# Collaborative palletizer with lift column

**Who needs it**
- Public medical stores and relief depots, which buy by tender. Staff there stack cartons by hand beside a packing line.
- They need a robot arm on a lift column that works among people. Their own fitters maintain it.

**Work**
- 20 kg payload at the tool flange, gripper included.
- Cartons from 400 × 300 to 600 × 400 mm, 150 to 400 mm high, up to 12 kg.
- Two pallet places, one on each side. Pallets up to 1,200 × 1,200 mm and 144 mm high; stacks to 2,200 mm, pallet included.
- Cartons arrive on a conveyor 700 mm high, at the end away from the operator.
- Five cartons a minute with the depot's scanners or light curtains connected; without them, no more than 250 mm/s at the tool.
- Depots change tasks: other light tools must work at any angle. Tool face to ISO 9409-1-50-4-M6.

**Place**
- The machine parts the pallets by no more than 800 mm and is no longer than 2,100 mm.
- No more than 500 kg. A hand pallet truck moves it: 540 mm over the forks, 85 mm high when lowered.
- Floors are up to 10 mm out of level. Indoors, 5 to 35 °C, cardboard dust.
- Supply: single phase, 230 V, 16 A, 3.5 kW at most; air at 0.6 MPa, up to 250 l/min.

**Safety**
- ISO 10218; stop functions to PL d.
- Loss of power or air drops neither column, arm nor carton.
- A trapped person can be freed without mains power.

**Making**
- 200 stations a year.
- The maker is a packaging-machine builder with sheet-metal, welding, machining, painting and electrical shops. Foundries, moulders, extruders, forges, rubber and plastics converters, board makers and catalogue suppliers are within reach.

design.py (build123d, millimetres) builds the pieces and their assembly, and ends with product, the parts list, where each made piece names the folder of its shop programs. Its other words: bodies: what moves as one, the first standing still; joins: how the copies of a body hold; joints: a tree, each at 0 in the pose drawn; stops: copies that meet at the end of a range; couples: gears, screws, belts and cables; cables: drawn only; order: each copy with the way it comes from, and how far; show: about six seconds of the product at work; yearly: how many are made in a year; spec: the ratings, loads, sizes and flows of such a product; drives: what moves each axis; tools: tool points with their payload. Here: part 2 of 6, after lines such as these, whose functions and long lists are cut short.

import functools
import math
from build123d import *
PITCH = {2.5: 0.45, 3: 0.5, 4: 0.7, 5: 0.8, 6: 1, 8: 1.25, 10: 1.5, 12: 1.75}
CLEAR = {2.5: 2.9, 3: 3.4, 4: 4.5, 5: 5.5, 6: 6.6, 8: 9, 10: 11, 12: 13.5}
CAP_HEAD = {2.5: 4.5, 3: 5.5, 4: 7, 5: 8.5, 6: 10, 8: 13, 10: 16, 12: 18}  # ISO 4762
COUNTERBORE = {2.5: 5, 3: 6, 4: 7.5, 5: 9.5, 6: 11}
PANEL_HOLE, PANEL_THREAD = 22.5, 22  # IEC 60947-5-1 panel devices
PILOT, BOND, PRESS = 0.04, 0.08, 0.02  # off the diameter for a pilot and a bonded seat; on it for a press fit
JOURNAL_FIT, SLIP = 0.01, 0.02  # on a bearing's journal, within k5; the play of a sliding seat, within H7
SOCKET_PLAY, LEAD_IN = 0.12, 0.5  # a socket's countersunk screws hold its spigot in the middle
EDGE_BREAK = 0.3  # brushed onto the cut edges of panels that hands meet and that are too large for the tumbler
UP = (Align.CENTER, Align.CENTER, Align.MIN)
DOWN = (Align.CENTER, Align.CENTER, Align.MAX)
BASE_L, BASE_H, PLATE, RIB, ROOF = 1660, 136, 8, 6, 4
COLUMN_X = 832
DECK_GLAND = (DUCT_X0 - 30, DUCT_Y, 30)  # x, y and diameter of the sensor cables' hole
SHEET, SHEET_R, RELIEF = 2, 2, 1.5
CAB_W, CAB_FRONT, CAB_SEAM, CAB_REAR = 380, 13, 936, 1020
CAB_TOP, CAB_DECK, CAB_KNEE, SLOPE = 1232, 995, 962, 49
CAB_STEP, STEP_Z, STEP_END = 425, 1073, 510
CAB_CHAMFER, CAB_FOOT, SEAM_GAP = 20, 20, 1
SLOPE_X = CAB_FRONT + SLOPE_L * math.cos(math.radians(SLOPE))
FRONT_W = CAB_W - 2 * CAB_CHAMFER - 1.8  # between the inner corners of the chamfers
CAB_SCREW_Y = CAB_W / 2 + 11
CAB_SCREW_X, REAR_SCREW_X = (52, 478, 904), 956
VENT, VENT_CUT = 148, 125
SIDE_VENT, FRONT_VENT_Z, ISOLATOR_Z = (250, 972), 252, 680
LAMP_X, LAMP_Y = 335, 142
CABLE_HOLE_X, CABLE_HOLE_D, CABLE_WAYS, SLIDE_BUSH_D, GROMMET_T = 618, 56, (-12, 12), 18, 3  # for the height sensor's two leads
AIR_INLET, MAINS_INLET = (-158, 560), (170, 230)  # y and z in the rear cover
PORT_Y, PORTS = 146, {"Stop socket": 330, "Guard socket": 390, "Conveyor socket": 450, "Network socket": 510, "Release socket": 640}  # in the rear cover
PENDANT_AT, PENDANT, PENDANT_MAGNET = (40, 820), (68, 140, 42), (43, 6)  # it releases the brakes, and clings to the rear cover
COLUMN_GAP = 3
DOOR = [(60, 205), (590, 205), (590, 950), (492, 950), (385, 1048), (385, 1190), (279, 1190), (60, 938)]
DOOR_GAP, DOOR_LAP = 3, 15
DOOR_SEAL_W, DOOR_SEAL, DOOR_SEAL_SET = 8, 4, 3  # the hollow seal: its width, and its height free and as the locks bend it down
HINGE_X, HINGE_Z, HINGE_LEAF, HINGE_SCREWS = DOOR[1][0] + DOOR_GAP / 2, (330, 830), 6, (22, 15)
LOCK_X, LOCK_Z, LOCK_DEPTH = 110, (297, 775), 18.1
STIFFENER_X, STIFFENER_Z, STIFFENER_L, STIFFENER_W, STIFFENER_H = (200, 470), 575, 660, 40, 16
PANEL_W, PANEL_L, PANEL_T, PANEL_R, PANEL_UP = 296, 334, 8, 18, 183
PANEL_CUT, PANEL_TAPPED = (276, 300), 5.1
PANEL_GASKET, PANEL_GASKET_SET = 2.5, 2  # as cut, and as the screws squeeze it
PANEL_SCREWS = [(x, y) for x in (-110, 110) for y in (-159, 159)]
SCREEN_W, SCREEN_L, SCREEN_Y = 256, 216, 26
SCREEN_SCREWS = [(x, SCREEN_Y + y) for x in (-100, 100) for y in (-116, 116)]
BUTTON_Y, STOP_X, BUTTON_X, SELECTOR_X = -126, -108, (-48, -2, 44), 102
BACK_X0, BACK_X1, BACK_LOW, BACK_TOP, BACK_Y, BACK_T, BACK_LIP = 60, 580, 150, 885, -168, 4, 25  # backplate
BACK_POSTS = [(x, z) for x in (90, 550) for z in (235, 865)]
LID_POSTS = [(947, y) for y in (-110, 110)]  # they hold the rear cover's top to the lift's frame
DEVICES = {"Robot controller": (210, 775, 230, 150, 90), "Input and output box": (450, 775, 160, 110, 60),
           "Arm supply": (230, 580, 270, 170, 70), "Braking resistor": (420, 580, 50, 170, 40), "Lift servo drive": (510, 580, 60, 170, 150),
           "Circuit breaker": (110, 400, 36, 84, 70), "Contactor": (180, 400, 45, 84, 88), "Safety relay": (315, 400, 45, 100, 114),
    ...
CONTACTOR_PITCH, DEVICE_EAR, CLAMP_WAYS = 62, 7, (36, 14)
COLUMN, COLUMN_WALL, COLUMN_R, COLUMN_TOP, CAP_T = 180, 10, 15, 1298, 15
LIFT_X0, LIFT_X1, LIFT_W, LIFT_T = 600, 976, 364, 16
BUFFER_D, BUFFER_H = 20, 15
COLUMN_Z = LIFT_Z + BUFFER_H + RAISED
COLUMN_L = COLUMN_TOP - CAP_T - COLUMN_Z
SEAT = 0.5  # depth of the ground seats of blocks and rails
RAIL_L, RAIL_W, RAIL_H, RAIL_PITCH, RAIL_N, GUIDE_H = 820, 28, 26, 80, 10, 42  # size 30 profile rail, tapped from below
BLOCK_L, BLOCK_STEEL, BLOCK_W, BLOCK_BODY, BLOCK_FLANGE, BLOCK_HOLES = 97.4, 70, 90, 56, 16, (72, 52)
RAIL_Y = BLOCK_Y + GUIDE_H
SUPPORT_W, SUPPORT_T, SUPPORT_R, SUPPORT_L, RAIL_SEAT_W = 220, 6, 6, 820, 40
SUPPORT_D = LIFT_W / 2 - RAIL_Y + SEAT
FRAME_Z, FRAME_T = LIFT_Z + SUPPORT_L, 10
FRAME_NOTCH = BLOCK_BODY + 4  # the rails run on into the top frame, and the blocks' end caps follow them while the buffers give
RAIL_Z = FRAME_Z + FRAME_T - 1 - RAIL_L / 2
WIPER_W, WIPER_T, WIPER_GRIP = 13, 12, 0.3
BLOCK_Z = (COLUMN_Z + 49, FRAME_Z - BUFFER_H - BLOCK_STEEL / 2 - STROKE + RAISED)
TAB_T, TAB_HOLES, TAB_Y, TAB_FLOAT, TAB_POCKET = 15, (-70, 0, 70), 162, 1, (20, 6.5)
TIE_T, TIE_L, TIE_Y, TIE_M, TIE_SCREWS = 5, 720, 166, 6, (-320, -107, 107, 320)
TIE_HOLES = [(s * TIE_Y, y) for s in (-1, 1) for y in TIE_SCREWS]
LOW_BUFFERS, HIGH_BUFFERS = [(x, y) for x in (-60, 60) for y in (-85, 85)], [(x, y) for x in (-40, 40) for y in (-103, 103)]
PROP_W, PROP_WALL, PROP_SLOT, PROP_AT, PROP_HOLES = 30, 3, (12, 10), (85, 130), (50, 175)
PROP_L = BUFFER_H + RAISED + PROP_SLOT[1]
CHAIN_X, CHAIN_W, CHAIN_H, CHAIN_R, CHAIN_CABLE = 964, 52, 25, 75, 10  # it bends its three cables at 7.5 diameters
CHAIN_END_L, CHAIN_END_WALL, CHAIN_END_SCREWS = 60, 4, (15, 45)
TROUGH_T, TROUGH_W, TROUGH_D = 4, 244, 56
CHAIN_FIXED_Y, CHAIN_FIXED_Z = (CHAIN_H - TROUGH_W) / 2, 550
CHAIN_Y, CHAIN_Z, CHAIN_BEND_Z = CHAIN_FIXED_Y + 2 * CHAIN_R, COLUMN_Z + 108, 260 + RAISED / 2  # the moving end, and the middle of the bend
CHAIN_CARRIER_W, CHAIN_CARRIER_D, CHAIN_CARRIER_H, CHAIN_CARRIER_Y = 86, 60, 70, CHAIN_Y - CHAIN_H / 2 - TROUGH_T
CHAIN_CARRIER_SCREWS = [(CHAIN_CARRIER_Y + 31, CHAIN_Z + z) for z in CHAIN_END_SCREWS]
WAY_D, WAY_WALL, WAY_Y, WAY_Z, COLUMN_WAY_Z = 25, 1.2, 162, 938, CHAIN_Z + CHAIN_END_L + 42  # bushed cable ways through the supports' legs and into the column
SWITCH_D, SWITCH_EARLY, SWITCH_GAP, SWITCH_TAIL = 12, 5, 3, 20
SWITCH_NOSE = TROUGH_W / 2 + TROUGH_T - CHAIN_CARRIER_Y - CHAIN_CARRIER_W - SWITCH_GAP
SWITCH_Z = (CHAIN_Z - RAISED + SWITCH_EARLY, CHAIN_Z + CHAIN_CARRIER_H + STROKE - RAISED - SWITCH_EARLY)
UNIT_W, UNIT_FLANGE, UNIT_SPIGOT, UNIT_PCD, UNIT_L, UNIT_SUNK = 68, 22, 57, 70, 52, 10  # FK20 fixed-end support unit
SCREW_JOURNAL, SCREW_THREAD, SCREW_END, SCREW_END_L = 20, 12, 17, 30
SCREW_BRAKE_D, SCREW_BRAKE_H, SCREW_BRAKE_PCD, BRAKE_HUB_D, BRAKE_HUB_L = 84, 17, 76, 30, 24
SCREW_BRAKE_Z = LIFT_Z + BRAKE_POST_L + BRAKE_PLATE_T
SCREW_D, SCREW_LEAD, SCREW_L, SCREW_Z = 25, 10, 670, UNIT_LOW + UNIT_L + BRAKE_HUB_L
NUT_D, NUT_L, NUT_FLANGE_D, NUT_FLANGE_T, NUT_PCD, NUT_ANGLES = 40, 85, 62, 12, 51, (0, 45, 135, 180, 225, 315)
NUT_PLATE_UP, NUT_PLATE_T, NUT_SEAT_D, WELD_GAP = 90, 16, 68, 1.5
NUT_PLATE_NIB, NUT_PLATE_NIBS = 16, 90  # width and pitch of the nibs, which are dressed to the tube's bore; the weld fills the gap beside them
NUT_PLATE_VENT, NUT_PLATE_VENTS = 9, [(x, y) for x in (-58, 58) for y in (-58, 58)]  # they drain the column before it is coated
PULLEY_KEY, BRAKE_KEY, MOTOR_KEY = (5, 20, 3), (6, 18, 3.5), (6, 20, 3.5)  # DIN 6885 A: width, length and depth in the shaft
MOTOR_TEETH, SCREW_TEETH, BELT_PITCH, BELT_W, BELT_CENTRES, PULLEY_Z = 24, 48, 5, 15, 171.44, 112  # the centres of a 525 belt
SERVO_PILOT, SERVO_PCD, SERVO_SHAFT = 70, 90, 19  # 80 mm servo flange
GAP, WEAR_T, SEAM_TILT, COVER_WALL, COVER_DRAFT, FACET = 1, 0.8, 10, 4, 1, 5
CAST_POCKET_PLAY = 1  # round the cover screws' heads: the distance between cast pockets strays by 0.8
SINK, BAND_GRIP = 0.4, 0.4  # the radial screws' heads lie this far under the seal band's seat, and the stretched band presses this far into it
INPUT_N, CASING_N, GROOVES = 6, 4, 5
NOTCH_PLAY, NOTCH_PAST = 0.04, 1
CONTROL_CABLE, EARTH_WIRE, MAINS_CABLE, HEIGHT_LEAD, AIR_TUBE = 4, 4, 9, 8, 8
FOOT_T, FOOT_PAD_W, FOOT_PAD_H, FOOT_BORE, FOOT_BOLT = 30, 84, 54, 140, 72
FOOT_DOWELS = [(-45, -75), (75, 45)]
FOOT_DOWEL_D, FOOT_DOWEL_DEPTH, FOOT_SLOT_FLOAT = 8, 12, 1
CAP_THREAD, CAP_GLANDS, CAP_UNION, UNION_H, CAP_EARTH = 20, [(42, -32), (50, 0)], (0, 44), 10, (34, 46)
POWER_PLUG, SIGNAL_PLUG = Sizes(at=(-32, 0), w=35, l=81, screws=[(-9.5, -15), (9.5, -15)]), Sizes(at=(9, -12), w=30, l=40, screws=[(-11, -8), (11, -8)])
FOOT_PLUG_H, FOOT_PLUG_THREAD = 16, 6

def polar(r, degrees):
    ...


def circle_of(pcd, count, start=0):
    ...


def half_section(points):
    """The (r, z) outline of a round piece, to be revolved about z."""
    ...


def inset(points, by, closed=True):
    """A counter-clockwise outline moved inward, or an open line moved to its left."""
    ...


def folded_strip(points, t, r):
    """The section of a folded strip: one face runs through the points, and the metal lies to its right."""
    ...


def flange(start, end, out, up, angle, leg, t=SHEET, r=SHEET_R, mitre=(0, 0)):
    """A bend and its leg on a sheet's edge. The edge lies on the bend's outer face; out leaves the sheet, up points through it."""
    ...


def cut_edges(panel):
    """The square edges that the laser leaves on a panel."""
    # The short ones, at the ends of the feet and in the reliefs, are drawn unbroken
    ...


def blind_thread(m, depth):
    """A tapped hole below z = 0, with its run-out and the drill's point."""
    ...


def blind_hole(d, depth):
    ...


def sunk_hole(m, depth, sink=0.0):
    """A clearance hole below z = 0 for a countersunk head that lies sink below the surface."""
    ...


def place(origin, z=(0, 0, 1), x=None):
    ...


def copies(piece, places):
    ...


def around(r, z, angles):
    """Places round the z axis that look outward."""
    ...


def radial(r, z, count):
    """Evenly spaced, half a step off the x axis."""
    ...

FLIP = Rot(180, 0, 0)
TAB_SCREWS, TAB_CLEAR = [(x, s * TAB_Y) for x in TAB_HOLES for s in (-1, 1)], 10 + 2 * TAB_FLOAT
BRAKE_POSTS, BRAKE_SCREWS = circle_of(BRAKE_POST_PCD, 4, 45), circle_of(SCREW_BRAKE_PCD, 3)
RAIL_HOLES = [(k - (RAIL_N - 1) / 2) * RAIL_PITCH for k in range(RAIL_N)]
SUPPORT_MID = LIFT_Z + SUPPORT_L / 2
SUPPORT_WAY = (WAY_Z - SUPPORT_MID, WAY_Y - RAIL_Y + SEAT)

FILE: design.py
def rail_channel():
    """A channel along y, its back on z = 0."""
    half = SUPPORT_W / 2
    with BuildPart() as channel:
        extrude(Plane.XZ * folded_strip([(half, SUPPORT_D), (half, 0), (-half, 0), (-half, SUPPORT_D)], SUPPORT_T, SUPPORT_R), SUPPORT_L / 2, both=True)
        with Locations(*[(0, RAIL_Z - SUPPORT_MID + y) for y in RAIL_HOLES]):
            Hole(CLEAR[8] / 2)
    return channel.part


def make_rail_support():
    with BuildPart() as support:
        add(rail_channel())
        Box(RAIL_SEAT_W, SUPPORT_L, SEAT, align=UP, mode=Mode.SUBTRACT)
        with Locations(place((0, *SUPPORT_WAY), (1, 0, 0))):
            Hole(WAY_D / 2)
        with Locations(*[place((0, y, TIE_Y - RAIL_Y + SEAT), (1, 0, 0)) for y in TIE_SCREWS]):
            Hole(TIE_M / 2)
    return support.part


def channel_filling():
    """What fits between a support's legs, about the line of the tabs' screws."""
    half, inner = SUPPORT_W / 2 - SUPPORT_T, RAIL_Y - SEAT + SUPPORT_T
    with BuildSketch() as outline:
        with Locations((0, inner - TAB_Y)):
            Rectangle(2 * half - 0.4, LIFT_W / 2 - inner, align=(Align.CENTER, Align.MIN))
        fillet(outline.vertices().group_by(Axis.Y)[0], SUPPORT_R + 2)
    return outline.sketch


def make_support_tab():
    with BuildPart() as tab:
        extrude(channel_filling(), TAB_T / 2, both=True)
        with Locations(*[(x, 0) for x in TAB_HOLES]):
            Hole(10 / 2)
    return tab.part


def make_support_rib():
    """Keeps the web flat behind the rail."""
    with BuildPart() as rib:
        extrude(channel_filling(), RIB / 2, both=True)
    return rib.part


def make_tie_plate():
    with BuildPart() as tie:
        with BuildSketch():
            RectangleRounded(LIFT_W, TIE_L, 10)
            with GridLocations(0, TIE_L / 3 - 10, 1, 3):
                RectangleRounded(230, 170, 50, mode=Mode.SUBTRACT)
            with Locations(*TIE_HOLES):
                SlotCenterToCenter(2 * TAB_FLOAT, CLEAR[TIE_M], mode=Mode.SUBTRACT)
        extrude(amount=TIE_T)
    return tie.part


def trough_side(s, heights):
    """Places on the outside of one of the trough's sides, in line with the chain."""
    return [place((s * (TROUGH_W / 2 + TROUGH_T), z - SUPPORT_MID, CHAIN_X - COLUMN_X - SUPPORT_W / 2), (s, 0, 0)) for z in heights]


def make_chain_trough():
    """A hat section along y, its flanges on z = 0."""
    half = [(LIFT_W / 2, 0), (TROUGH_W / 2, 0), (TROUGH_W / 2, TROUGH_D - TROUGH_T)]
    with BuildPart() as trough:
        extrude(Plane.XZ * folded_strip(half + [(-x, z) for x, z in half[::-1]], TROUGH_T, TROUGH_T), TIE_L / 2, both=True)
        with BuildSketch():
            with GridLocations(0, TIE_L / 3 - 10, 1, 3):
                RectangleRounded(180, 180, 40)
            with Locations(*TIE_HOLES):
                SlotCenterToCenter(2 * TAB_FLOAT, CLEAR[TIE_M])
        extrude(amount=TROUGH_D, mode=Mode.SUBTRACT)
        with Locations(*trough_side(-1, [CHAIN_FIXED_Z + z for z in CHAIN_END_SCREWS])):
            Hole(CLEAR[5] / 2, TROUGH_T)
        with Locations(*trough_side(1, SWITCH_Z)):
            Hole(SWITCH_D / 2, TROUGH_T)
    return trough.part


def make_chain_carrier():
    """A channel along y, its back on z = 0; the leg at x = 0 carries the chain, and the other works the end switches."""
    w, deep = CHAIN_CARRIER_W, CHAIN_CARRIER_D
    with BuildPart() as carrier:
        extrude(Plane.XZ * folded_strip([(w, deep), (w, 0), (0, 0), (0, deep)], TROUGH_T, TROUGH_T), CHAIN_CARRIER_H, dir=(0, 1, 0))
        with Locations(*[(y - CHAIN_CARRIER_Y, z - CHAIN_Z) for y, z in CHAIN_CARRIER_SCREWS]):
            Hole(CLEAR[6] / 2)
        with Locations(*[place((0, y, CHAIN_X - COLUMN_X - COLUMN / 2), (-1, 0, 0)) for y in CHAIN_END_SCREWS]):
            Hole(CLEAR[5] / 2, TROUGH_T)
    return carrier.part


def make_chain_end():
    """The chain's first or last link, along y, its screwed face on z = 0; its comb grips the cables."""
    with BuildPart() as end:
        Box(CHAIN_W, CHAIN_END_L, CHAIN_H, align=(Align.CENTER, Align.MIN, Align.MIN))
        with Locations((0, 0, CHAIN_END_WALL)):
            Box(CHAIN_W - 3 * CHAIN_END_WALL, CHAIN_END_L, CHAIN_H - 2 * CHAIN_END_WALL, align=(Align.CENTER, Align.MIN, Align.MIN), mode=Mode.SUBTRACT)
        with Locations(*[(0, y, CHAIN_END_WALL) for y in CHAIN_END_SCREWS]):
            Hole(5 / 2, CHAIN_END_WALL)
    return end.part


def make_top_frame():
    with BuildPart() as frame:
        with BuildSketch():
            RectangleRounded(SUPPORT_W + 30, LIFT_W, 10)
            RectangleRounded(COLUMN + 2 * COLUMN_GAP, COLUMN + 2 * COLUMN_GAP, COLUMN_R, mode=Mode.SUBTRACT)
            RectangleRounded(FRAME_NOTCH, 2 * (RAIL_Y + 2 * TAB_FLOAT), 4, mode=Mode.SUBTRACT)
            with Locations(*TAB_SCREWS):
                Circle(TAB_CLEAR / 2, mode=Mode.SUBTRACT)
        extrude(amount=FRAME_T)
        with Locations(*HIGH_BUFFERS):
            Hole(6 / 2)
        with Locations(*[(x - COLUMN_X, y) for x, y in LID_POSTS]):
            Hole(5 / 2)
    return frame.part


def make_column_wiper():
    """Felt between top frame and deck, which closes the gap round the column."""
    with BuildPart() as wiper:
        with BuildSketch():
            RectangleRounded(COLUMN + 2 * WIPER_W, COLUMN + 2 * WIPER_W, COLUMN_R + WIPER_W)
            RectangleRounded(COLUMN - 2 * WIPER_GRIP, COLUMN - 2 * WIPER_GRIP, COLUMN_R - WIPER_GRIP, mode=Mode.SUBTRACT)
        extrude(amount=WIPER_T)
    return wiper.part


BLOCK_SCREWS = [(i * BLOCK_HOLES[0] / 2, k * BLOCK_HOLES[1] / 2) for i in (-1, 1) for k in (-1, 1)]
BLOCK_SEAT_L = BLOCK_Z[1] + BLOCK_L / 2 + 5 - COLUMN_Z


def column_back(points):
    """Places on the column's rear face, from y and the height in the product."""
    return [place((COLUMN / 2, y, z - COLUMN_Z), (1, 0, 0)) for y, z in points]


def make_column():
    with BuildPart() as column:
        with BuildSketch():
            RectangleRounded(COLUMN, COLUMN, COLUMN_R)
            RectangleRounded(COLUMN - 2 * COLUMN_WALL, COLUMN - 2 * COLUMN_WALL, COLUMN_R - COLUMN_WALL, mode=Mode.SUBTRACT)
        extrude(amount=COLUMN_L)
        with Locations(*[(0, s * COLUMN / 2) for s in (-1, 1)]):
            Box(COLUMN, 2 * SEAT, BLOCK_SEAT_L, align=UP, mode=Mode.SUBTRACT)
        with Locations(*[place((x, 0, z - COLUMN_Z + dz), (0, 1, 0)) for z in BLOCK_Z for x, dz in BLOCK_SCREWS]):
            Hole(8 / 2)
        for d, points in ((6, CHAIN_CARRIER_SCREWS), (WAY_D, [(CHAIN_Y, COLUMN_WAY_Z)])):
            with Locations(*column_back(points)):
                Hole(d / 2, COLUMN_WALL)
    return column.part


FOOT_BOLTS = [(i * FOOT_BOLT, k * FOOT_BOLT) for i in (-1, 1) for k in (-1, 1)]
FOOT_PLUG_SCREWS = [(plug.at[0] + x, plug.at[1] + y) for plug in (POWER_PLUG, SIGNAL_PLUG) for x, y in plug.screws]


def make_column_cap():
    with BuildPart() as cap:
        with BuildSketch():
            RectangleRounded(COLUMN, COLUMN, COLUMN_R)
        extrude(amount=CAP_T)
        with Locations(*FOOT_BOLTS):
            Hole(12 / 2)
        with Locations(*FOOT_DOWELS):
            Hole((FOOT_DOWEL_D - PRESS) / 2)
        with Locations(*CAP_GLANDS, CAP_UNION):
            Hole(CAP_THREAD / 2)
        with Locations(*[(*p, CAP_T) for p in FOOT_PLUG_SCREWS]):
            add(blind_thread(3, FOOT_PLUG_THREAD), mode=Mode.SUBTRACT)
    return cap.part


def make_nut_plate():
    """The nut's pilot bore and its seat, on z = 0, are cut after welding, true to the blocks' seats."""
    bore = COLUMN - 2 * COLUMN_WALL
    with BuildPart() as plate:
        with BuildSketch(Plane.XY.offset(-SEAT)):
            RectangleRounded(bore - 2 * WELD_GAP, bore - 2 * WELD_GAP, COLUMN_R)
            with PolarLocations(NUT_PLATE_NIBS / 2, 4):
                Rectangle(NUT_PLATE_NIB, bore - 0.1)
            Circle(NUT_D / 2, mode=Mode.SUBTRACT)
            with Locations(*NUT_PLATE_VENTS):
                Circle(NUT_PLATE_VENT / 2, mode=Mode.SUBTRACT)
        extrude(amount=NUT_PLATE_T)
        Cylinder(NUT_SEAT_D / 2, SEAT, align=DOWN, mode=Mode.SUBTRACT)
        Cone(NUT_D / 2 + LEAD_IN, NUT_D / 2, LEAD_IN, align=UP, mode=Mode.SUBTRACT)
        with Locations(*[polar(NUT_PCD / 2, a) for a in NUT_ANGLES]):
            Hole(6 / 2)
    return plate.part


def rail_section(play=0.0):
    half = [(RAIL_W / 2, 0), (RAIL_W / 2, 8), (10.2, 12), (10.2, 15), (RAIL_W / 2, 19), (RAIL_W / 2, RAIL_H - 3), (11, RAIL_H)]
    return Plane.XZ * Face(Wire.make_polygon(inset(half + [(-x, z) for x, z in half[::-1]], -play)))


def make_rail():
    with BuildPart() as rail:
        extrude(rail_section(), RAIL_L / 2, both=True)
        with Locations(*[(0, y) for y in RAIL_HOLES]):
            Cylinder(8 / 2, 15, align=UP, mode=Mode.SUBTRACT)
    return rail.part


def make_guide_block():
    with BuildPart() as block:
        with Locations((0, 0, GUIDE_H)):
            Box(BLOCK_W, BLOCK_STEEL, BLOCK_FLANGE, align=DOWN)
        with Locations((0, 0, 6)):
            Box(BLOCK_BODY, BLOCK_L, GUIDE_H - 7, align=UP)
        extrude(rail_section(0.05), BLOCK_L, both=True, mode=Mode.SUBTRACT)
        with Locations(*BLOCK_SCREWS):
            Hole(CLEAR[8] / 2)
    return block.part


# Each key of the ball screw, with its shaft's diameter and its height
KEYS = [(PULLEY_KEY, SCREW_END, PULLEY_Z + PULLEY_KEY[1] / 2), (BRAKE_KEY, SCREW_JOURNAL, SCREW_Z - BRAKE_HUB_L / 2)]


def make_ball_screw():
    """Brake hub and support unit are clamped between its shoulder, on z = 0, and the lock nut."""
    # The ball track is left off
    journal = -BRAKE_HUB_L - UNIT_L - SCREW_THREAD
    end = journal - SCREW_END_L
    with BuildPart() as screw:
        revolve(half_section([(0, end), (SCREW_END / 2, end, 0.5), (SCREW_END / 2, journal), (SCREW_JOURNAL / 2, journal, 0.5), (SCREW_JOURNAL / 2, 0), (SCREW_D / 2, 0), (SCREW_D / 2, SCREW_L, 2), (0, SCREW_L)]), Axis.Z)
        for (width, length, sunk), d, z in KEYS:
            with BuildSketch(Plane.YZ.offset(sunk - d / 2)):
                with Locations((0, z - SCREW_Z)):
                    SlotOverall(length, width - PRESS, rotation=90)
            extrude(amount=-width, mode=Mode.SUBTRACT)
    return screw.part


def make_key(width, length):
    with BuildPart() as key:
        with BuildSketch(Plane.YZ):
            SlotOverall(length, width, rotation=90)
        extrude(amount=-width)
    return key.part


def make_screw_brake():
    r, bore, disc = SCREW_BRAKE_D / 2, BRAKE_HUB_D / 2 + 1, SCREW_BRAKE_PCD / 2 - 4
    with BuildPart() as body:
        revolve(half_section([(bore, 0), (r, 0), (r, SCREW_BRAKE_H, 0.8), (bore, SCREW_BRAKE_H), (bore, 5.2), (disc, 5.2), (disc, 2), (bore, 2)]), Axis.Z)
        with Locations(*BRAKE_SCREWS):
            Hole(CLEAR[4] / 2)
    return body.part


def make_screw_brake_hub():
    """Hub and friction disc, in the brake's frame."""
    hub, disc, top = BRAKE_HUB_D / 2, SCREW_BRAKE_PCD / 2 - 5, SCREW_Z - SCREW_BRAKE_Z
    width, _, sunk = BRAKE_KEY
    with BuildPart() as rotor:
        revolve(half_section([(0, top - BRAKE_HUB_L), (hub, top - BRAKE_HUB_L), (hub, 2.1), (disc, 2.1), (disc, 5.1), (hub, 5.1), (hub, top), (0, top)]), Axis.Z)
        Hole((SCREW_JOURNAL + SLIP) / 2)
        with Locations((-SCREW_JOURNAL / 2, 0)):
            Box(2 * (width - sunk + 0.3), width + PILOT, 2 * BRAKE_HUB_L, mode=Mode.SUBTRACT)  # keyway
    return rotor.part


def make_ball_nut():
    with BuildPart() as nut:
        Cylinder(NUT_FLANGE_D / 2, NUT_FLANGE_T, align=DOWN)
        Box(NUT_FLANGE_D, 48, 2 * NUT_FLANGE_T, mode=Mode.INTERSECT)
        Cylinder((NUT_D - PILOT) / 2, NUT_L - NUT_FLANGE_T, align=UP)
        Hole(SCREW_D / 2)
        with Locations(*[polar(NUT_PCD / 2, a) for a in NUT_ANGLES]):
            Hole(CLEAR[6] / 2)
    return nut.part


def make_support_unit():
    """Its flange bears on z = 0, and its spigot points down."""
    r, low = (UNIT_SPIGOT - PILOT) / 2, UNIT_FLANGE - UNIT_L
    with BuildPart() as unit:
        with BuildSketch():
            RectangleRounded(UNIT_W, UNIT_W, 9)
        extrude(amount=UNIT_FLANGE)
        revolve(half_section([(0, low), (r, low, 1), (r, 0), (0, 0)]), Axis.Z)
        Hole(34.5 / 2)
        with Locations(*[(*p, UNIT_FLANGE) for p in circle_of(UNIT_PCD, 4, 45)]):
            CounterBoreHole(CLEAR[6] / 2, COUNTERBORE[6] / 2, UNIT_SUNK)
    return unit.part


def make_lock_nut():
    with BuildPart() as nut:
        Cylinder(16, 11, align=DOWN)
        with PolarLocations(16, 4):
            Box(4, 4, 22, mode=Mode.SUBTRACT)
        Hole(SCREW_JOURNAL / 2)
    return nut.part


def make_lift_motor():
    with BuildPart() as motor:
        with BuildSketch():
            RectangleRounded(80, 80, 5)
        extrude(amount=10)
        with BuildSketch() as body:
            Rectangle(80, 80)
            chamfer(body.vertices(), 24)
        extrude(amount=135)
        Cylinder(34, 168, align=UP)  # brake and encoder
        Cylinder((SERVO_PILOT - PILOT) / 2, 3, align=DOWN)
        with Locations((-46, 0, 110)):
            Box(14, 44, 26)  # power and encoder sockets
        with Locations((0, 0, -3)):
            Cylinder(SERVO_SHAFT / 2 + 0.05, 43, align=UP, mode=Mode.SUBTRACT)
        with Locations(*circle_of(SERVO_PCD, 4, 45)):
            Hole(CLEAR[5] / 2)
    return motor.part


def make_lift_motor_shaft():
    with BuildPart() as shaft:
        revolve(half_section([(0, -40), (SERVO_SHAFT / 2, -40, 0.5), (SERVO_SHAFT / 2, 39.9), (0, 39.9)]), Axis.Z)
        with Locations((-SERVO_SHAFT / 2, 0, -28)):
            Box(2 * (MOTOR_KEY[0] - MOTOR_KEY[2]), *MOTOR_KEY[:2])  # key
    return shaft.part


def pulley_r(teeth):
    return teeth * BELT_PITCH / (2 * math.pi) - 0.57


def make_pulley(teeth, bore, key, hub=None):
    r, (width, _, sunk) = pulley_r(teeth), key
    with BuildPart() as pulley:
        with BuildSketch():
            Circle(r)
            with PolarLocations(r - 0.5, teeth, 180 / teeth):
                Circle(1.5, mode=Mode.SUBTRACT)
        extrude(amount=BELT_W + 6)
        with Locations((0, 0, 0), (0, 0, BELT_W + 4)):
            Cylinder(r + 3, 2, align=UP)
        if hub:
            Cylinder(hub[0] / 2, BELT_W + 6 + hub[1], align=UP)
        Hole(bore / 2 + 0.01)
        with Locations((-bore / 2, 0)):
            Box(2 * (width - sunk + 0.3), width + PILOT, 3 * BELT_W, align=UP, mode=Mode.SUBTRACT)  # keyway
        with Locations(place((0, 0, BELT_W / 2 + 3), (1, 0, 0))):
            Cylinder(4 / 2, r + 1, align=UP, mode=Mode.SUBTRACT)
    return pulley.part


def belt_outline(over):
    big, small = pulley_r(SCREW_TEETH) + over, pulley_r(MOTOR_TEETH) + over
    a = 90 + math.degrees(math.asin((big - small) / BELT_CENTRES))
    p, q, r, s = polar(big, -a), polar(big, a), *[Vector(polar(small, b)) - Vector(BELT_CENTRES, 0) for b in (a, -a)]
    return Face(Wire([Edge.make_three_point_arc(p, (big, 0), q), Edge.make_line(q, r), Edge.make_three_point_arc(r, (-BELT_CENTRES - small, 0), s), Edge.make_line(s, p)]))


def make_belt():
    # Its teeth are left off
    with BuildPart() as belt:
        extrude(belt_outline(1.7), BELT_W, dir=(0, 0, 1))
        extrude(belt_outline(0.01), BELT_W, dir=(0, 0, 1), mode=Mode.SUBTRACT)
    return belt.part


def make_buffer():
    with BuildPart() as buffer:
        revolve(half_section([(0, -10), (3, -10, 0.6), (3, 0), (BUFFER_D / 2, 0), (BUFFER_D / 2, BUFFER_H, 2), (0, BUFFER_H)]), Axis.Z)
    return buffer.part


def make_column_prop():
    """A square tube along x, with the slot for the column's wall at its far end; its screws' heads pass the upper wall and clamp the lower one."""
    bore = PROP_W - 2 * PROP_WALL
    with BuildPart() as prop:
        with BuildSketch(Plane.YZ):
            RectangleRounded(PROP_W, PROP_W, 5)
            RectangleRounded(bore, bore, 2, mode=Mode.SUBTRACT)
        extrude(amount=PROP_L)
        with Locations((PROP_L, 0)):
            Box(2 * PROP_SLOT[1], PROP_SLOT[0], 2 * PROP_W, mode=Mode.SUBTRACT)
        with Locations(*[(x, 0) for x in PROP_HOLES]):
            Hole(CLEAR[6] / 2)
            Cylinder(COUNTERBORE[6] / 2, PROP_W, align=UP, mode=Mode.SUBTRACT)
    return prop.part


def make_end_switch():
    with BuildPart() as switch:
        revolve(half_section([(0, -SWITCH_NOSE), (SWITCH_D / 2, -SWITCH_NOSE, 0.5), (SWITCH_D / 2, 0), (9, 0), (9, 4), (SWITCH_D / 2, 4), (SWITCH_D / 2, SWITCH_TAIL, 1), (0, SWITCH_TAIL)]), Axis.Z)
    return switch.part


# ================================================================ cabinet: 2 mm sheet, folded and welded
CONSOLE = place(Vector(CAB_FRONT, 0, CAB_KNEE) + Vector(1, 0, 0).rotate(Axis.Y, -SLOPE) * PANEL_UP, Vector(0, 0, 1).rotate(Axis.Y, -SLOPE), (0, -1, 0))
PANEL = CONSOLE * Pos(0, 0, PANEL_GASKET_SET)
DOOR_Y = CAB_W / 2 - SHEET + DOOR_SEAL_SET
HINGE_Y = DOOR_Y + SHEET + HINGE_LEAF


def hinge_screws(side):
    return [(HINGE_X + side * HINGE_SCREWS[0], z + s * HINGE_SCREWS[1]) for z in HINGE_Z for s in (-1, 1)]


def upright(y):
    """The plane at y in which a sketch reads (x, z)."""
    return Plane.XZ.offset(-y)


def cabinet_side(s):
    """The side at y = s * CAB_W / 2, with the chamfers of the front and of the console, and the foot."""
    y, bend, a = s * CAB_W / 2, SHEET + SHEET_R, math.radians(SLOPE)
    back = CAB_CHAMFER + bend * math.tan(math.radians(22.5))
    leg = CAB_CHAMFER * math.sqrt(2) - (bend + SHEET) * math.tan(math.radians(22.5))
    low, knee = (CAB_FRONT + back, BASE_H + bend), (CAB_FRONT + back, CAB_KNEE - back * math.tan(math.pi / 4 - a / 2))
    high, rear = (knee[0] + (CAB_TOP - 2 - knee[1]) / math.tan(a), CAB_TOP - 2), (CAB_SEAM - SEAM_GAP / 2, low[1])
    mitre, at = (back - SHEET - 0.3) * math.tan(math.pi / 4 - a / 2), lambda p, y=y: (p[0], y, p[1])
    with BuildPart() as side:
        with BuildSketch(upright(y)):
            Polygon(low, rear, (rear[0], CAB_DECK), (STEP_END, CAB_DECK), (CAB_STEP, STEP_Z), (CAB_STEP, CAB_TOP), (high[0] + 3, CAB_TOP), high, knee, align=None)
        extrude(amount=SHEET, dir=(0, -s, 0))
        add(flange(at((low[0], low[1] + RELIEF)), at((knee[0], knee[1] - RELIEF)), (-1, 0, 0), (0, -s, 0), 45, leg, mitre=(0, mitre + RELIEF)))
        add(flange(at((knee[0] + RELIEF * math.cos(a), knee[1] + RELIEF * math.sin(a))), at(high), (-math.sin(a), 0, math.cos(a)), (0, -s, 0), 45, leg, mitre=(mitre + RELIEF, -leg / math.sqrt(2) / math.tan(a))))
        add(flange(at(low, y - s * SHEET), at(rear, y - s * SHEET), (0, 0, -1), (0, s, 0), 90, CAB_FOOT - SHEET_R))
        with Locations(*[(x, s * CAB_SCREW_Y, BASE_H) for x in CAB_SCREW_X]):
            Cylinder(CLEAR[6] / 2, SHEET, align=UP, mode=Mode.SUBTRACT)
    return side.part


def make_vent_side(brushed=True):
    with BuildPart() as side:
        add(cabinet_side(-1))
        with BuildSketch(upright(-CAB_W / 2)):
            with Locations(SIDE_VENT):
                RectangleRounded(VENT_CUT, VENT_CUT, 2)
        extrude(amount=-SHEET, mode=Mode.SUBTRACT)
        if brushed:
            chamfer(cut_edges(side.part), EDGE_BREAK)
    return side.part


def door_outline(by, y, corner=4):
    with BuildSketch(upright(y)) as door:
        Polygon(*inset(DOOR, by), align=None)
        fillet(door.vertices(), corner)
    return door.sketch


def make_door_side(brushed=True):
    with BuildPart() as side:
        add(cabinet_side(1))
        extrude(door_outline(-DOOR_GAP, CAB_W / 2), SHEET, mode=Mode.SUBTRACT)
        with BuildSketch(upright(CAB_W / 2)):
            with Locations(*hinge_screws(1)):
                Circle(CLEAR[4] / 2)
        extrude(amount=SHEET, mode=Mode.SUBTRACT)
        if brushed:
            chamfer(cut_edges(side.part), EDGE_BREAK)
    return side.part

def make_cabinet_front(brushed=True):
    """Front, console slope and top in one strip."""
    wide, run = CAB_W / 2 - SHEET, (CAB_CHAMFER - SHEET) / math.sin(math.radians(SLOPE))
    with BuildPart() as front:
        extrude(Plane.XZ * folded_strip([(CAB_FRONT, BASE_H), (CAB_FRONT, CAB_KNEE), (SLOPE_X, CAB_TOP), (CAB_STEP - SHEET, CAB_TOP)], SHEET, SHEET_R), wide, both=True)
        with BuildSketch():
            half = [(0, FRONT_W / 2), (SLOPE_X + 3, FRONT_W / 2), (SLOPE_X + 4.2 + run, wide), (CAB_STEP, wide)]
            Polygon(*[(x, -y) for x, y in half], *half[::-1], align=None)
        extrude(amount=CAB_TOP + 1, mode=Mode.INTERSECT)
        with BuildSketch(Plane.YZ.offset(CAB_FRONT)):
            with Locations((0, FRONT_VENT_Z)):
                RectangleRounded(VENT_CUT, VENT_CUT, 2)
            with Locations((0, ISOLATOR_Z)):
                Circle(PANEL_HOLE / 2)
        extrude(amount=SHEET, mode=Mode.SUBTRACT)
        with BuildSketch(Plane(CONSOLE)):
            RectangleRounded(*PANEL_CUT, 6)
            with Locations(*PANEL_SCREWS):
                Circle(CLEAR[4] / 2)
        extrude(amount=-SHEET, mode=Mode.SUBTRACT)
        with Locations(*[(LAMP_X, s * LAMP_Y, CAB_TOP) for s in (-1, 1)]):
            Hole(PANEL_HOLE / 2, SHEET)
        if brushed:
            chamfer(cut_edges(front.part), EDGE_BREAK)
    return front.part


def make_cabinet_deck(brushed=True):
    """The step and the rear deck, open toward the rear cover round the column."""
    with BuildPart() as deck:
        extrude(Plane.XZ * folded_strip([(CAB_STEP, CAB_TOP), (CAB_STEP, STEP_Z), (STEP_END, CAB_DECK), (CAB_SEAM - SEAM_GAP / 2, CAB_DECK)], SHEET, SHEET_R), CAB_W / 2 - SHEET, both=True)
        with BuildSketch(Plane.XY.offset(CAB_DECK)):
            with Locations((COLUMN_X - COLUMN / 2 - COLUMN_GAP, 0)):
                RectangleRounded(2 * COLUMN, COLUMN + 2 * COLUMN_GAP, COLUMN_R, align=(Align.MIN, Align.CENTER))
            with Locations((CABLE_HOLE_X, 0)):
                Circle(CABLE_HOLE_D / 2)
        extrude(amount=-SHEET, mode=Mode.SUBTRACT)
        if brushed:
            chamfer(cut_edges(deck.part), EDGE_BREAK)
    return deck.part


def make_rear_cover(brushed=True):
    x, half, bend = CAB_SEAM + SEAM_GAP / 2, CAB_W / 2, SHEET + SHEET_R
    with BuildPart() as cover:
        extrude(Pos(0, 0, BASE_H + bend) * folded_strip([(x, half), (CAB_REAR, half), (CAB_REAR, -half), (x, -half)], SHEET, SHEET_R), CAB_DECK - BASE_H - bend, dir=(0, 0, 1))
        for s in (-1, 1):
            add(flange((x, s * (half - SHEET), BASE_H + bend), (CAB_REAR - 3 * bend, s * (half - SHEET), BASE_H + bend), (0, 0, -1), (0, s, 0), 90, CAB_FOOT - SHEET_R))
            with Locations((REAR_SCREW_X, s * CAB_SCREW_Y, BASE_H)):
                Cylinder(CLEAR[6] / 2, SHEET, align=UP, mode=Mode.SUBTRACT)
        with BuildSketch(Plane.YZ.offset(CAB_REAR)):
            with Locations(AIR_INLET, MAINS_INLET, *[(PORT_Y, z) for z in PORTS.values()]):
                Circle(PANEL_HOLE / 2)
        extrude(amount=-SHEET, mode=Mode.SUBTRACT)
        if brushed:
            chamfer(cut_edges(cover.part), EDGE_BREAK)
    return cover.part


def make_rear_lid():
    x = CAB_SEAM + SEAM_GAP / 2
    with BuildPart() as lid:
        with BuildSketch() as outline:
            with Locations((x, 0)):
                Rectangle(CAB_REAR - SHEET - x, CAB_W - 2 * SHEET, align=(Align.MIN, Align.CENTER))
            fillet(outline.vertices().group_by(Axis.X)[-1], SHEET_R + 0.5)
            with Locations((COLUMN_X + COLUMN / 2 + COLUMN_GAP, 0)):
                Rectangle(30, COLUMN + 2 * COLUMN_GAP - 2 * SEAM_GAP, align=(Align.MIN, Align.CENTER))
            with Locations(*LID_POSTS):
                Circle(CLEAR[6] / 2, mode=Mode.SUBTRACT)
        extrude(amount=SHEET)
    return lid.part


def make_door_frame():
    with BuildPart() as frame:
        extrude(door_outline(-DOOR_GAP - DOOR_LAP, 0), SHEET)
        extrude(door_outline(DOOR_LAP, 0), SHEET, mode=Mode.SUBTRACT)
    return frame.part


def seal_run(wall):
    """The door seal's solid strip, less a wall all round."""
    half = DOOR_SEAL_W / 2 - wall
    with BuildPart() as run:
        extrude(door_outline(DOOR_LAP / 2 - half, wall, 12 + half) - door_outline(DOOR_LAP / 2 + half, wall, 12 - half), DOOR_SEAL_SET + 0.25 - 2 * wall, dir=(0, 1, 0))
        chamfer(run.faces().sort_by(Axis.Y)[-1].edges(), 1.8 - wall)
    return run.part


def make_door_seal():
    """A hollow D strip, laid round the opening with its ends at the bottom, as it lies under the shut door."""
    with BuildPart() as seal:
        add(seal_run(0))
        add(seal_run(0.8), mode=Mode.SUBTRACT)
        with Locations(((DOOR[0][0] + DOOR[1][0]) / 2, 0, DOOR[0][1])):
            Box(0.5, 3 * DOOR_SEAL, 2 * DOOR_LAP, mode=Mode.SUBTRACT)
    return seal.part


def make_door(brushed=True):
    with BuildPart() as door:
        extrude(door_outline(0, 0), SHEET)
        with BuildSketch(upright(0)):
            with Locations(*[(LOCK_X, z) for z in LOCK_Z]):
                Circle(PANEL_HOLE / 2)
            with Locations(*hinge_screws(-1)):
                Circle(CLEAR[4] / 2)
        extrude(amount=SHEET, mode=Mode.SUBTRACT)
        if brushed:
            chamfer(cut_edges(door.part), EDGE_BREAK)
    return door.part


def make_door_stiffener():
    half = STIFFENER_W / 2
    with BuildPart() as channel:
        extrude(Plane.XZ * folded_strip([(half, STIFFENER_H), (half, 0), (-half, 0), (-half, STIFFENER_H)], SHEET, SHEET_R), STIFFENER_L / 2, both=True)
    return channel.part


def hinge_leaf(side, t, knuckles):
    """One leaf of a die-cast hinge whose pin lies along y; z = 0 is the plane in which the leaves meet."""
    with BuildPart() as leaf:
        with Locations((side * 18.5, 0)):
            Box(25, 50, t, align=DOWN)
        for y, length in knuckles:
            with Locations((0, y, 0)):
                Cylinder(5.5, length, rotation=(90, 0, 0))
            with Locations((side * 4, y, 0)):
                Box(8, length, 5.5, align=DOWN)
        with Locations(*[(side * HINGE_SCREWS[0], s * HINGE_SCREWS[1]) for s in (-1, 1)]):
            add(sunk_hole(4, t, 0.2), mode=Mode.SUBTRACT)
    return leaf.part


def make_hinge_fixed_leaf():
    with BuildPart() as leaf:
        add(hinge_leaf(-1, HINGE_Y - CAB_W / 2, [(-18.5, 13), (18.5, 13)]))
        Cylinder(2.5, 30, rotation=(90, 0, 0))
    return leaf.part


def make_hinge_door_leaf():
    with BuildPart() as leaf:
        add(hinge_leaf(1, HINGE_LEAF, [(0, 23.8)]))
        Cylinder(2.55, 30, rotation=(90, 0, 0), mode=Mode.SUBTRACT)
    return leaf.part


def make_lock_housing():
    with BuildPart() as housing:
        revolve(half_section([(6.05, -18), (PANEL_THREAD / 2, -18, 0.5), (PANEL_THREAD / 2, 0), (14, 0), (14, 4, 2), (6.05, 4)]), Axis.Z)
        with Locations((0, 0, -18)):
            Box(12, 12, 2, align=Align.MIN, mode=Mode.SUBTRACT)  # room for a quarter turn of the barrel's nose
            for x, y, w, h in ((0, -1.5, 12, 1.5), (-1.5, 0, 1.5, 12)):
                with Locations((x, y, 0)):
                    Box(w, h, 2, align=Align.MIN, mode=Mode.SUBTRACT)
    return housing.part


def make_lock_barrel():
    with BuildPart() as barrel:
        with Locations((0, 0, -LOCK_DEPTH)):
            Cylinder(6, 21, align=UP)
            Box(10, 3, 2, align=(Align.MIN, Align.CENTER, Align.MIN))  # nose
            Box(7, 7, 2.9, align=DOWN)
            Cylinder(5 / 2, 18, mode=Mode.SUBTRACT)
        with Locations((0, 0, 21 - LOCK_DEPTH)):
            Box(7, 7, 5, align=DOWN, mode=Mode.SUBTRACT)  # for a square key
    return barrel.part


def make_lock_tongue():
    # Its crank is drawn solid
    crank = LOCK_DEPTH - 2 * SHEET - DOOR_SEAL_SET
    with BuildPart() as tongue:
        Cylinder(9, 3, align=DOWN)
        Box(46, 16, 3, align=(Align.MIN, Align.CENTER, Align.MAX))
        Box(7.05, 7.05, 3, align=DOWN, mode=Mode.SUBTRACT)
        with Locations((40, 0)):
            Box(12, 16, crank - 2.5, align=UP)
        for z, size in ((crank - 2.5, (12, 16)), (crank, (5, 3))):  # its ramps ride up behind the frame and draw the door in
            with BuildSketch(Plane.XY.offset(z)):
                with Locations((34, 0)):
                    Rectangle(*size, align=(Align.MIN, Align.CENTER))
        loft(ruled=True)
    return tongue.part


def device_places(name):
    x, z = DEVICES[name][:2]
    return [(x + k * CONTACTOR_PITCH, z) for k in range(2 if name in ("Contactor", "Arm contactor") else 1)]


DEVICE_SCREWS = [(x, z + s * (size[3] / 2 + DEVICE_EAR)) for name, size in DEVICES.items() for x, z in device_places(name) for s in (-1, 1)]


def make_backplate():
    bend = 2 * BACK_T
    x0, x1, z0, y = BACK_X0 + bend, BACK_X1 - bend, BACK_LOW, BACK_Y - BACK_T
    with BuildPart() as plate:
        with BuildSketch(upright(BACK_Y)):
            with Locations((x0, z0)):
                Rectangle(x1 - x0, BACK_TOP - z0, align=Align.MIN)
            with Locations(*DEVICE_SCREWS):
                Circle(4 / 2, mode=Mode.SUBTRACT)
            with Locations(*BACK_POSTS):
                Circle(CLEAR[6] / 2, mode=Mode.SUBTRACT)
        extrude(amount=BACK_T)
        for x, s in ((x0, -1), (x1, 1)):
            add(flange((x, y, z0), (x, y, BACK_TOP), (s, 0, 0), (0, 1, 0), 90, BACK_LIP - bend, BACK_T, BACK_T))
    return plate.part


def make_device(name):
    """A unit for the backplate: its case, a fixing ear above and below, and three shallow slots across its face."""
    # Terminals, ports and the rail clips of the small ones are left off
    w, h, d = DEVICES[name][2:]
    with BuildPart() as device:
        Box(w, h, d, align=UP)
        chamfer(device.faces().sort_by(Axis.Z)[-1].edges(), 2)
        Box(min(w, 30), h + 4 * DEVICE_EAR, 2, align=UP)
        with Locations((0, 0, d)):
            with GridLocations(0, h / 9, 1, 3):
                Box(w - 14, h / 20, 3, mode=Mode.SUBTRACT)
        with GridLocations(0, h + 2 * DEVICE_EAR, 1, 2):
            Hole(CLEAR[4] / 2)
    return device.part


def make_cable_clamp():
    """Holds the fixed end of the loops in which the height sensor's leads follow the lift."""
    # Its halves and their rubber liner are one piece
    w, h, d = DEVICES["Cable clamp"][2:]
    with BuildPart() as clamp:
        Box(w, h, d, align=UP)
        Box(w, h + 4 * DEVICE_EAR, 2, align=UP)
        with Locations(*[place((0, 0, z), (0, 1, 0)) for z in CLAMP_WAYS]):
            Hole(HEIGHT_LEAD / 2 + 0.1)
        with GridLocations(0, h + 2 * DEVICE_EAR, 1, 2):
            Hole(CLEAR[4] / 2)
    return clamp.part


def make_console_panel(brushed=True):
    with BuildPart() as panel:
        with BuildSketch():
            RectangleRounded(PANEL_W, PANEL_L, PANEL_R)
        extrude(amount=PANEL_T)
        chamfer(panel.faces().sort_by(Axis.Z)[-1].edges(), 1)
        with BuildSketch():
            with Locations((0, SCREEN_Y)):
                RectangleRounded(SCREEN_W, SCREEN_L, 6)
            with Locations(*[(x, BUTTON_Y) for x in (STOP_X, *BUTTON_X, SELECTOR_X)]):
                Circle(PANEL_HOLE / 2)
        extrude(amount=PANEL_T, mode=Mode.SUBTRACT)
        with Locations(*[Pos(p) * FLIP for p in PANEL_SCREWS + SCREEN_SCREWS]):
            add(blind_thread(4, PANEL_TAPPED), mode=Mode.SUBTRACT)
        if brushed:
            chamfer(cut_edges(panel.part), EDGE_BREAK)
    return panel.part


def make_console_gasket():
    with BuildPart() as gasket:
        with BuildSketch():
            RectangleRounded(PANEL_W - 1, PANEL_L - 1, PANEL_R)
            RectangleRounded(*PANEL_CUT, 6, mode=Mode.SUBTRACT)
            with Locations(*PANEL_SCREWS):
                Circle(CLEAR[4] / 2, mode=Mode.SUBTRACT)
        extrude(amount=PANEL_GASKET)
    return gasket.part


def make_touchscreen():
    with BuildPart() as screen:
        with BuildSketch():
            RectangleRounded(SCREEN_W - 0.6, SCREEN_L - 0.6, 6)
        extrude(amount=PANEL_T)
        Box(SCREEN_W + 8, SCREEN_L + 28, 2, align=DOWN)
        Box(SCREEN_W - 10, SCREEN_L - 6, 36, align=DOWN)
        with Locations(*[(x, y - SCREEN_Y) for x, y in SCREEN_SCREWS]):
            Hole(CLEAR[4] / 2)
    return screen.part


def panel_device(head):
    """A 22 mm device: the (r, z) outline of its head above the panel, its threaded neck and its contact block."""
    # Its plunger or knob is one with its body
    with BuildPart() as device:
        revolve(half_section([(0, -18), (PANEL_THREAD / 2, -18, 0.5), (PANEL_THREAD / 2, 0), *head]), Axis.Z)
        Box(14, 14, 42, align=DOWN)
    return device.part


def make_emergency_stop():
    return panel_device([(15, 0), (15, 6, 1), (9, 6), (9, 14), (19, 15), (19, 22, 3), (10, 25), (0, 26)])


def make_push_button():
    return panel_device([(14, 0), (14, 5, 1.5), (10.5, 5), (10.5, 4), (10, 4), (10, 6, 0.5), (0, 6)])


def make_selector():
    with BuildPart() as selector:
        add(panel_device([(15, 0), (15, 9, 1.5), (0, 9)]))
        Box(8, 26, 20, align=UP)
    return selector.part


def make_lamp_base():
    return panel_device([(23, 0), (23, 24, 1.5), (0, 24)])


def make_lamp_dome():
    with BuildPart() as dome:
        Cylinder(21, 22, align=UP)
        fillet(dome.edges().sort_by(Axis.Z)[-1], 17)
    return dome.part


def make_isolator_plate():
    with BuildPart() as plate:
        with BuildSketch():
            RectangleRounded(64, 64, 6)
        extrude(amount=10)
        Cylinder(PANEL_THREAD / 2, 14, align=DOWN)
    return plate.part


def make_isolator_knob():
    with BuildPart() as knob:
        Cylinder(25, 12, align=UP)
        Box(14, 52, 32, align=UP)
        fillet(knob.faces().sort_by(Axis.Z)[-1].edges(), 4)
    return knob.part


def make_isolator_switch():
    with BuildPart() as switch:
        Box(56, 56, 60, align=DOWN)
        Cylinder(PANEL_THREAD / 2, 14, align=DOWN, mode=Mode.SUBTRACT)
    return switch.part


def filter_vent(depth):
    """A louvred filter that snaps into a square cut-out, with a fan at its back; depth is how far it reaches behind the panel's face."""
    body = VENT_CUT - 1
    with BuildPart() as vent:
        with BuildSketch():
            RectangleRounded(VENT, VENT, 4)
        extrude(amount=7)
        chamfer(vent.faces().sort_by(Axis.Z)[-1].edges(), 2)
        with BuildSketch():
            RectangleRounded(body - 8, body - 8, 8)
        extrude(amount=-depth)
        with BuildSketch(Plane.YZ):
            with GridLocations(8.5, 0, 13, 1):
                Polygon((-6, 7.5), (-1.5, 7.5), (5.5, 2), (1, 2), align=None)
        extrude(amount=58, both=True, mode=Mode.SUBTRACT)
        with Locations((0, 0, 2.5)):
            Cylinder(54, depth + 3, align=DOWN, mode=Mode.SUBTRACT)
        with Locations((0, 0, 8 - depth)):
            Cylinder(20, 8, align=DOWN)
            with PolarLocations(36, 7):
                Box(38, 12, 2, align=DOWN)
        for turn in range(4):  # spring catches, with a lead-in toward the cabinet
            catch = [(body / 2 - 4.5, -16), (body / 2, -16), (body / 2, -6), (VENT_CUT / 2 + 0.6, -SHEET - 0.6), (VENT_CUT / 2 + 0.6, -SHEET), (body / 2, -SHEET), (body / 2, -0.5), (body / 2 - 1.2, -0.5), (body / 2 - 1.2, -14.5), (body / 2 - 4.5, -14.5)]
            extrude(Rot(0, 0, 90 * turn) * half_section(catch), 8, both=True)
    return vent.part


def make_filter_fan():
    return filter_vent(58)


def make_outlet_filter():
    return filter_vent(20)


def make_air_inlet():
    with BuildPart() as elbow:
        revolve(half_section([(0, -16), (PANEL_THREAD / 2, -16, 0.5), (PANEL_THREAD / 2, 0), (13, 0), (13, 8), (9, 8), (9, 54, 3), (0, 54)]), Axis.Z)
        with Locations(place((0, 0, 44), (0, -1, 0))):
            Cylinder(8.5, 26, align=UP)
            Cylinder(5, 26, align=UP, mode=Mode.SUBTRACT)
        with Locations((0, 0, 46)):
            Cylinder(4, 62, align=DOWN, mode=Mode.SUBTRACT)
    return elbow.part


def make_gland(thread, bore, length):
    with BuildPart() as gland:
        revolve(half_section([(bore / 2, -length), (thread / 2, -length, 0.5), (thread / 2, 0), (thread / 2 + 2, 0), (thread / 2 + 2, 18, 3), (bore / 2, 18)]), Axis.Z)
    return gland.part


def make_connector(thread, length):
    """A round panel connector with its plug."""
    with BuildPart() as connector:
        revolve(half_section([(0, -length), (thread / 2, -length, 0.5), (thread / 2, 0), (thread / 2 + 2, 0), (thread / 2 + 2, 18, 3), (0, 18)]), Axis.Z)
    return connector.part


def make_air_union():
    """A bulkhead union: the chain's hose plugs in from below, and the arm's tube from above."""
    r, low = CAP_THREAD / 2, -CAP_T - 9
    with BuildPart() as union:
        revolve(half_section([(CHAIN_CABLE / 2, low), (r - 1, low, 1), (r - 1, -10), (r, -10), (r, 0), (r + 2, 0), (r + 2, UNION_H, 2), (AIR_TUBE / 2, UNION_H), (AIR_TUBE / 2, -5), (3, -5), (3, -8), (CHAIN_CABLE / 2, -8)]), Axis.Z)
    return union.part


def make_foot_plug(plug):
    """A keyed socket with its plug, lying along y; the socket's half is screwed down."""
    with BuildPart() as pair:
        Box(plug.w, plug.l, FOOT_PLUG_H, align=UP)
        chamfer(pair.edges().filter_by(Axis.Z), 1.5)
        with Locations((0, 0, FOOT_PLUG_H)):
            Box(plug.w, 1, 2, mode=Mode.SUBTRACT)  # where the halves part
        with Locations(*plug.screws):
            Hole(CLEAR[3] / 2)
    return pair.part


def make_release_pendant():
    """Its back lies on z = 0; the knob picks an axis, and the bar on its side must be held."""
    w, h, d = PENDANT
    with BuildPart() as pendant:
        with BuildSketch():
            RectangleRounded(w, h, 12)
        extrude(amount=d)
        fillet(pendant.faces().sort_by(Axis.Z)[-1].edges(), 4)
        with Locations((0, h / 4, d)):
            Cylinder(14, 4, align=UP)
            Box(7, 26, 14, align=UP)
        with Locations((w / 2, 0, d / 2)):
            Box(8, 44, 16)
        Cylinder(4 / 2, 8, align=UP, mode=Mode.SUBTRACT)
    return pendant.part


def make_pendant_magnet():
    d, h = PENDANT_MAGNET
    with BuildPart() as magnet:
        revolve(half_section([(0, 0), (d / 2, 0, 0.5), (d / 2, h, 1.5), (4 / 2, h), (4 / 2, h + 6, 0.4), (0, h + 6)]), Axis.Z)
    return magnet.part


def make_deck_grommet():
    """It has a hole for each sensor cable."""
    r = DECK_GLAND[2] / 2
    with BuildPart() as grommet:
        revolve(half_section([(0, -PLATE - 2), (r + 1, -PLATE - 2, 0.8), (r + 1, -PLATE), (r, -PLATE), (r, 0), (r + 4, 0), (r + 4, 3, 1.5), (0, 3)]), Axis.Z)
        with Locations(*SENSOR_HOLES):
            Hole(CONTROL_CABLE / 2 + 0.3)
    return grommet.part


SENSOR_HOLES = circle_of(17, 6)


def make_grommet():
    """Closes the deck round the two slide bushes."""
    r = CABLE_HOLE_D / 2
    with BuildPart() as grommet:
        revolve(half_section([(0, 0), (r - 4, 0), (r - 4, -SHEET - 2), (r + 2, -SHEET - 2, 1.5), (r + 2, -SHEET), (r, -SHEET), (r, 0), (r + 5, 0), (r + 5, GROMMET_T, 1.5), (0, GROMMET_T)]), Axis.Z)
        with Locations(*[(0, y) for y in CABLE_WAYS]):
            Hole(SLIDE_BUSH_D / 2)
    return grommet.part


def make_slide_bush():
    """A cable slides through it on a bell mouth at each end."""
    r, waist, low, top = SLIDE_BUSH_D / 2, HEIGHT_LEAD / 2 + 1.5, -8, GROMMET_T + 4
    with BuildPart() as bush:
        revolve(half_section([(0, low), (r, low), (r + 0.8, -1), (r + 0.8, 0), (r, 0), (r, GROMMET_T), (r + 2, GROMMET_T), (r + 2, top, 1), (0, top)]), Axis.Z)
        with BuildSketch(Plane.XZ):
            with BuildLine():
                ThreePointArc((r - 1, low), (waist, -1.5), (r, top))
                Polyline((r, top), (0, top), (0, low), (r - 1, low))
            make_face()
        revolve(axis=Axis.Z, mode=Mode.SUBTRACT)
    return bush.part


# ================================================================ joint housings and covers
def seam_plane(j, lift=0.0):
    """The slanted seam between housing and cover; lift is measured square to it."""
    return Plane((0, 0, j.seam), x_dir=Vector(1, 0, 0).rotate(Axis.Y, -SEAM_TILT), z_dir=Vector(0, 0, 1).rotate(Axis.Y, -SEAM_TILT)).offset(lift)


def seam_z(j, x):
    return j.seam + x * math.tan(math.radians(SEAM_TILT))


def oval(j, r, z):
    with BuildSketch(Plane.XY.offset(z)) as outline:
        with Locations((-j.bulge / 2, 0)):
            SlotCenterToCenter(j.bulge, 2 * r)
    return outline.sketch


def branch_end(j):
    """The mouth of the branch's socket, looking outward."""
    return place((j.mouth, 0, j.height), (1, 0, 0), (0, 0, 1))


@functools.cache
def housing_skin(j):
    """Barrel, bulge and branch as cast, up to the height of the cover."""
    with BuildSketch(Plane.YZ) as bulge:
        rise = 0.14 * j.bulge
        Polygon((0, j.step - rise), (j.r - 2 * j.bulge, j.step - rise), (j.r, j.step + rise), (j.r, j.top), (0, j.top), align=None)
        fillet(bulge.vertices().sort_by_distance((j.r, j.step + rise, 0))[0], j.edge / 2)
    side = Pos(-j.bulge, 0, 0) * bulge.sketch.face()
    with BuildPart() as skin:
        revolve(side, Axis((-j.bulge, 0, 0), (0, 0, 1)), 180)
        extrude([side, side.mirror(Plane.XZ)], j.bulge, dir=(1, 0, 0))
        Cylinder(j.r, j.top, align=UP, rotation=(0, 0, 90))
        with Locations(branch_end(j)):
            Cylinder(j.branch_r, j.mouth, align=DOWN, rotation=(0, 0, 180))
        fillet(skin.edges().filter_by(GeomType.BSPLINE).sort_by(SortBy.LENGTH)[-1], j.blend)
    return skin.part


def housing_room(j):
    """The cored room above the reducer's seat and in the branch, less the bosses for the cover screws and the lands that cool the motor casing."""
    with BuildPart() as room:
        extrude(oval(j, j.r - j.wall, j.ring), j.top - j.ring)
        fillet(room.faces().sort_by(Axis.Z)[0].edges(), 2.5)
        with Locations(branch_end(j)):
            Cylinder(j.socket_d / 2 - 3, j.mouth, align=DOWN, rotation=(0, 0, 180))
        Cylinder(j.r - 2, j.ring, align=UP, mode=Mode.SUBTRACT)
        Box(j.land, 2 * j.r, j.land_z, align=UP, mode=Mode.SUBTRACT)
        for x, y in j.cover_screws:
            r, low = 1.5 * j.cover_m, seam_z(j, x) - 4.5 * j.cover_m
            with Locations((x, y, 0)):
                add(Solid.revolve(half_section([(0, low - r), (r, low), (r, j.top), (0, j.top)]), 360, Axis.Z), mode=Mode.SUBTRACT)
    return room.part


def socket_wall(j):
    return j.band_r - j.socket_d / 2


def notch_depth(j):
    return (j.socket + j.pin[0]) / 2 + NOTCH_PAST


def socket_holes(j, z):
    """What is cut through the wall of a socket whose mouth lies on z = 0: countersunk holes for the screws at this height, and the notch for the dowel."""
    notch = Solid.make_box(socket_wall(j) + 2, j.pin[0] + NOTCH_PLAY, 2 * notch_depth(j), Plane((j.socket_d / 2 - 1, -(j.pin[0] + NOTCH_PLAY) / 2, -notch_depth(j))))
    return [*copies(sunk_hole(j.radial[0], socket_wall(j) + 1, SINK), radial(j.band_r, z, j.radial_n)), notch]


def radial_thread(j):
    return round(j.radial[1] - (socket_wall(j) - SINK) + 1.5 * PITCH[j.radial[0]] + 0.5)


def pin_depth(j):
    return round(j.pin[1] - (socket_wall(j) - SINK) + 1.5)


def spigot_holes(j, z):
    """The threads round a spigot, and the dowel's press seat."""
    return (copies(blind_thread(j.radial[0], radial_thread(j)), radial(j.socket_d / 2, z, j.radial_n))
            + copies(blind_hole(j.pin[0] - PRESS, pin_depth(j)), around(j.socket_d / 2, z, [0])))


def socket_cut(j):
    """What is cut for a socket whose mouth lies on z = 0 and looks along +z: the bore with its lead-in, the seat of the seal band, and the radial holes."""
    r = j.socket_d / 2
    with BuildPart() as cut:
        revolve(half_section([(0, 0), (r + LEAD_IN, 0), (r, -LEAD_IN), (r, -j.socket), (0, -j.socket)]), Axis.Z)
        revolve(half_section([(j.band_r, 0), (j.band_r + j.blend + 2, 0), (j.band_r + j.blend + 2, -j.band), (j.band_r, -j.band)]), Axis.Z)
        add(socket_holes(j, -j.socket / 2))
    return cut.part


def flange_holes(j):
    return circle_of(j.flange_pcd, j.flange_n, 180 / j.flange_n)


def flange_thread(j):
    return j.flange_screw[1] - j.flange_t + 1.5


def cover_seat(j, x):
    """Height at which a cover screw's head bears."""
    return round(seam_z(j, x) + j.cover_screw - 2 * j.cover_m)


def make_housing(j):
    with BuildPart() as housing:
        add(housing_skin(j))
        add(housing_room(j), mode=Mode.SUBTRACT)
        split(bisect_by=seam_plane(j), keep=Keep.BOTTOM)
        revolve(half_section([(0, 0), (j.skirt_d / 2, 0), (j.skirt_d / 2, j.seat), (j.body_d / 2 + LEAD_IN, j.seat), (j.body_d / 2, j.seat + LEAD_IN), (j.body_d / 2, j.land_z + 0.5), (0, j.land_z + 0.5)]), Axis.Z, mode=Mode.SUBTRACT)
        with Locations(branch_end(j)):
            add(socket_cut(j), mode=Mode.SUBTRACT)
        with Locations(*[Pos(*p, j.seat) * FLIP for p in flange_holes(j)]):
            add(blind_thread(j.flange_screw[0], flange_thread(j)), mode=Mode.SUBTRACT)
        with Locations(*[(x, y, seam_z(j, x) + 1) for x, y in j.cover_screws]):
            add(blind_thread(j.cover_m, 2 * j.cover_m + 3), mode=Mode.SUBTRACT)
    return housing.part


def cover_body(j, wall):
    """The cover's outside, or with a wall its inside, from below the seam: drafted, with a facet over the bulge and a round edge."""
    low, crease, top, far = seam_z(j, -j.r - j.bulge) - 4, -0.1 * j.r, j.top - wall, 2 * j.r
    with BuildPart() as body:
        extrude(oval(j, j.r - wall + 0.3, low), j.top - low + 1, taper=COVER_DRAFT)
        with BuildSketch(Plane.XZ) as side:
            Polygon((-far, low - 1), (far, low - 1), (far, top), (crease, top), (-far, top - (far + crease) * math.tan(math.radians(FACET))), align=None)
            fillet(side.vertices().sort_by_distance((crease, top, 0))[0], 40 - wall)
        extrude(amount=far, both=True, mode=Mode.INTERSECT)
        fillet([e for e in body.edges() if e.bounding_box().min.Z > low + 1 and e.bounding_box().size.X > 0.01], j.edge - wall)
    return body.part


def cover_outside(j):
    w, pitch, pocket = 0.06 * j.r, 0.135 * j.r, (CAP_HEAD[j.cover_m] + CAST_POCKET_PLAY) / 2
    with BuildPart() as outside:
        add(cover_body(j, 0))
        with BuildSketch(Plane.XZ):
            with Locations(*[(0.06 * j.r + k * pitch, j.top) for k in range(GROOVES)]):
                Polygon((-w / 2 - 0.4, 1), (-w / 2 + 0.5, -1.2), (w / 2 - 0.5, -1.2), (w / 2 + 0.4, 1), align=None)
        extrude(amount=j.r, both=True, mode=Mode.SUBTRACT)
        with Locations(*[(x, y, cover_seat(j, x)) for x, y in j.cover_screws]):
            Cone(pocket, pocket + j.r * math.tan(math.radians(COVER_DRAFT)), j.r, align=UP, mode=Mode.SUBTRACT)
    return outside.part


def lug_width(j):
    return COUNTERBORE[j.cover_m] + 6
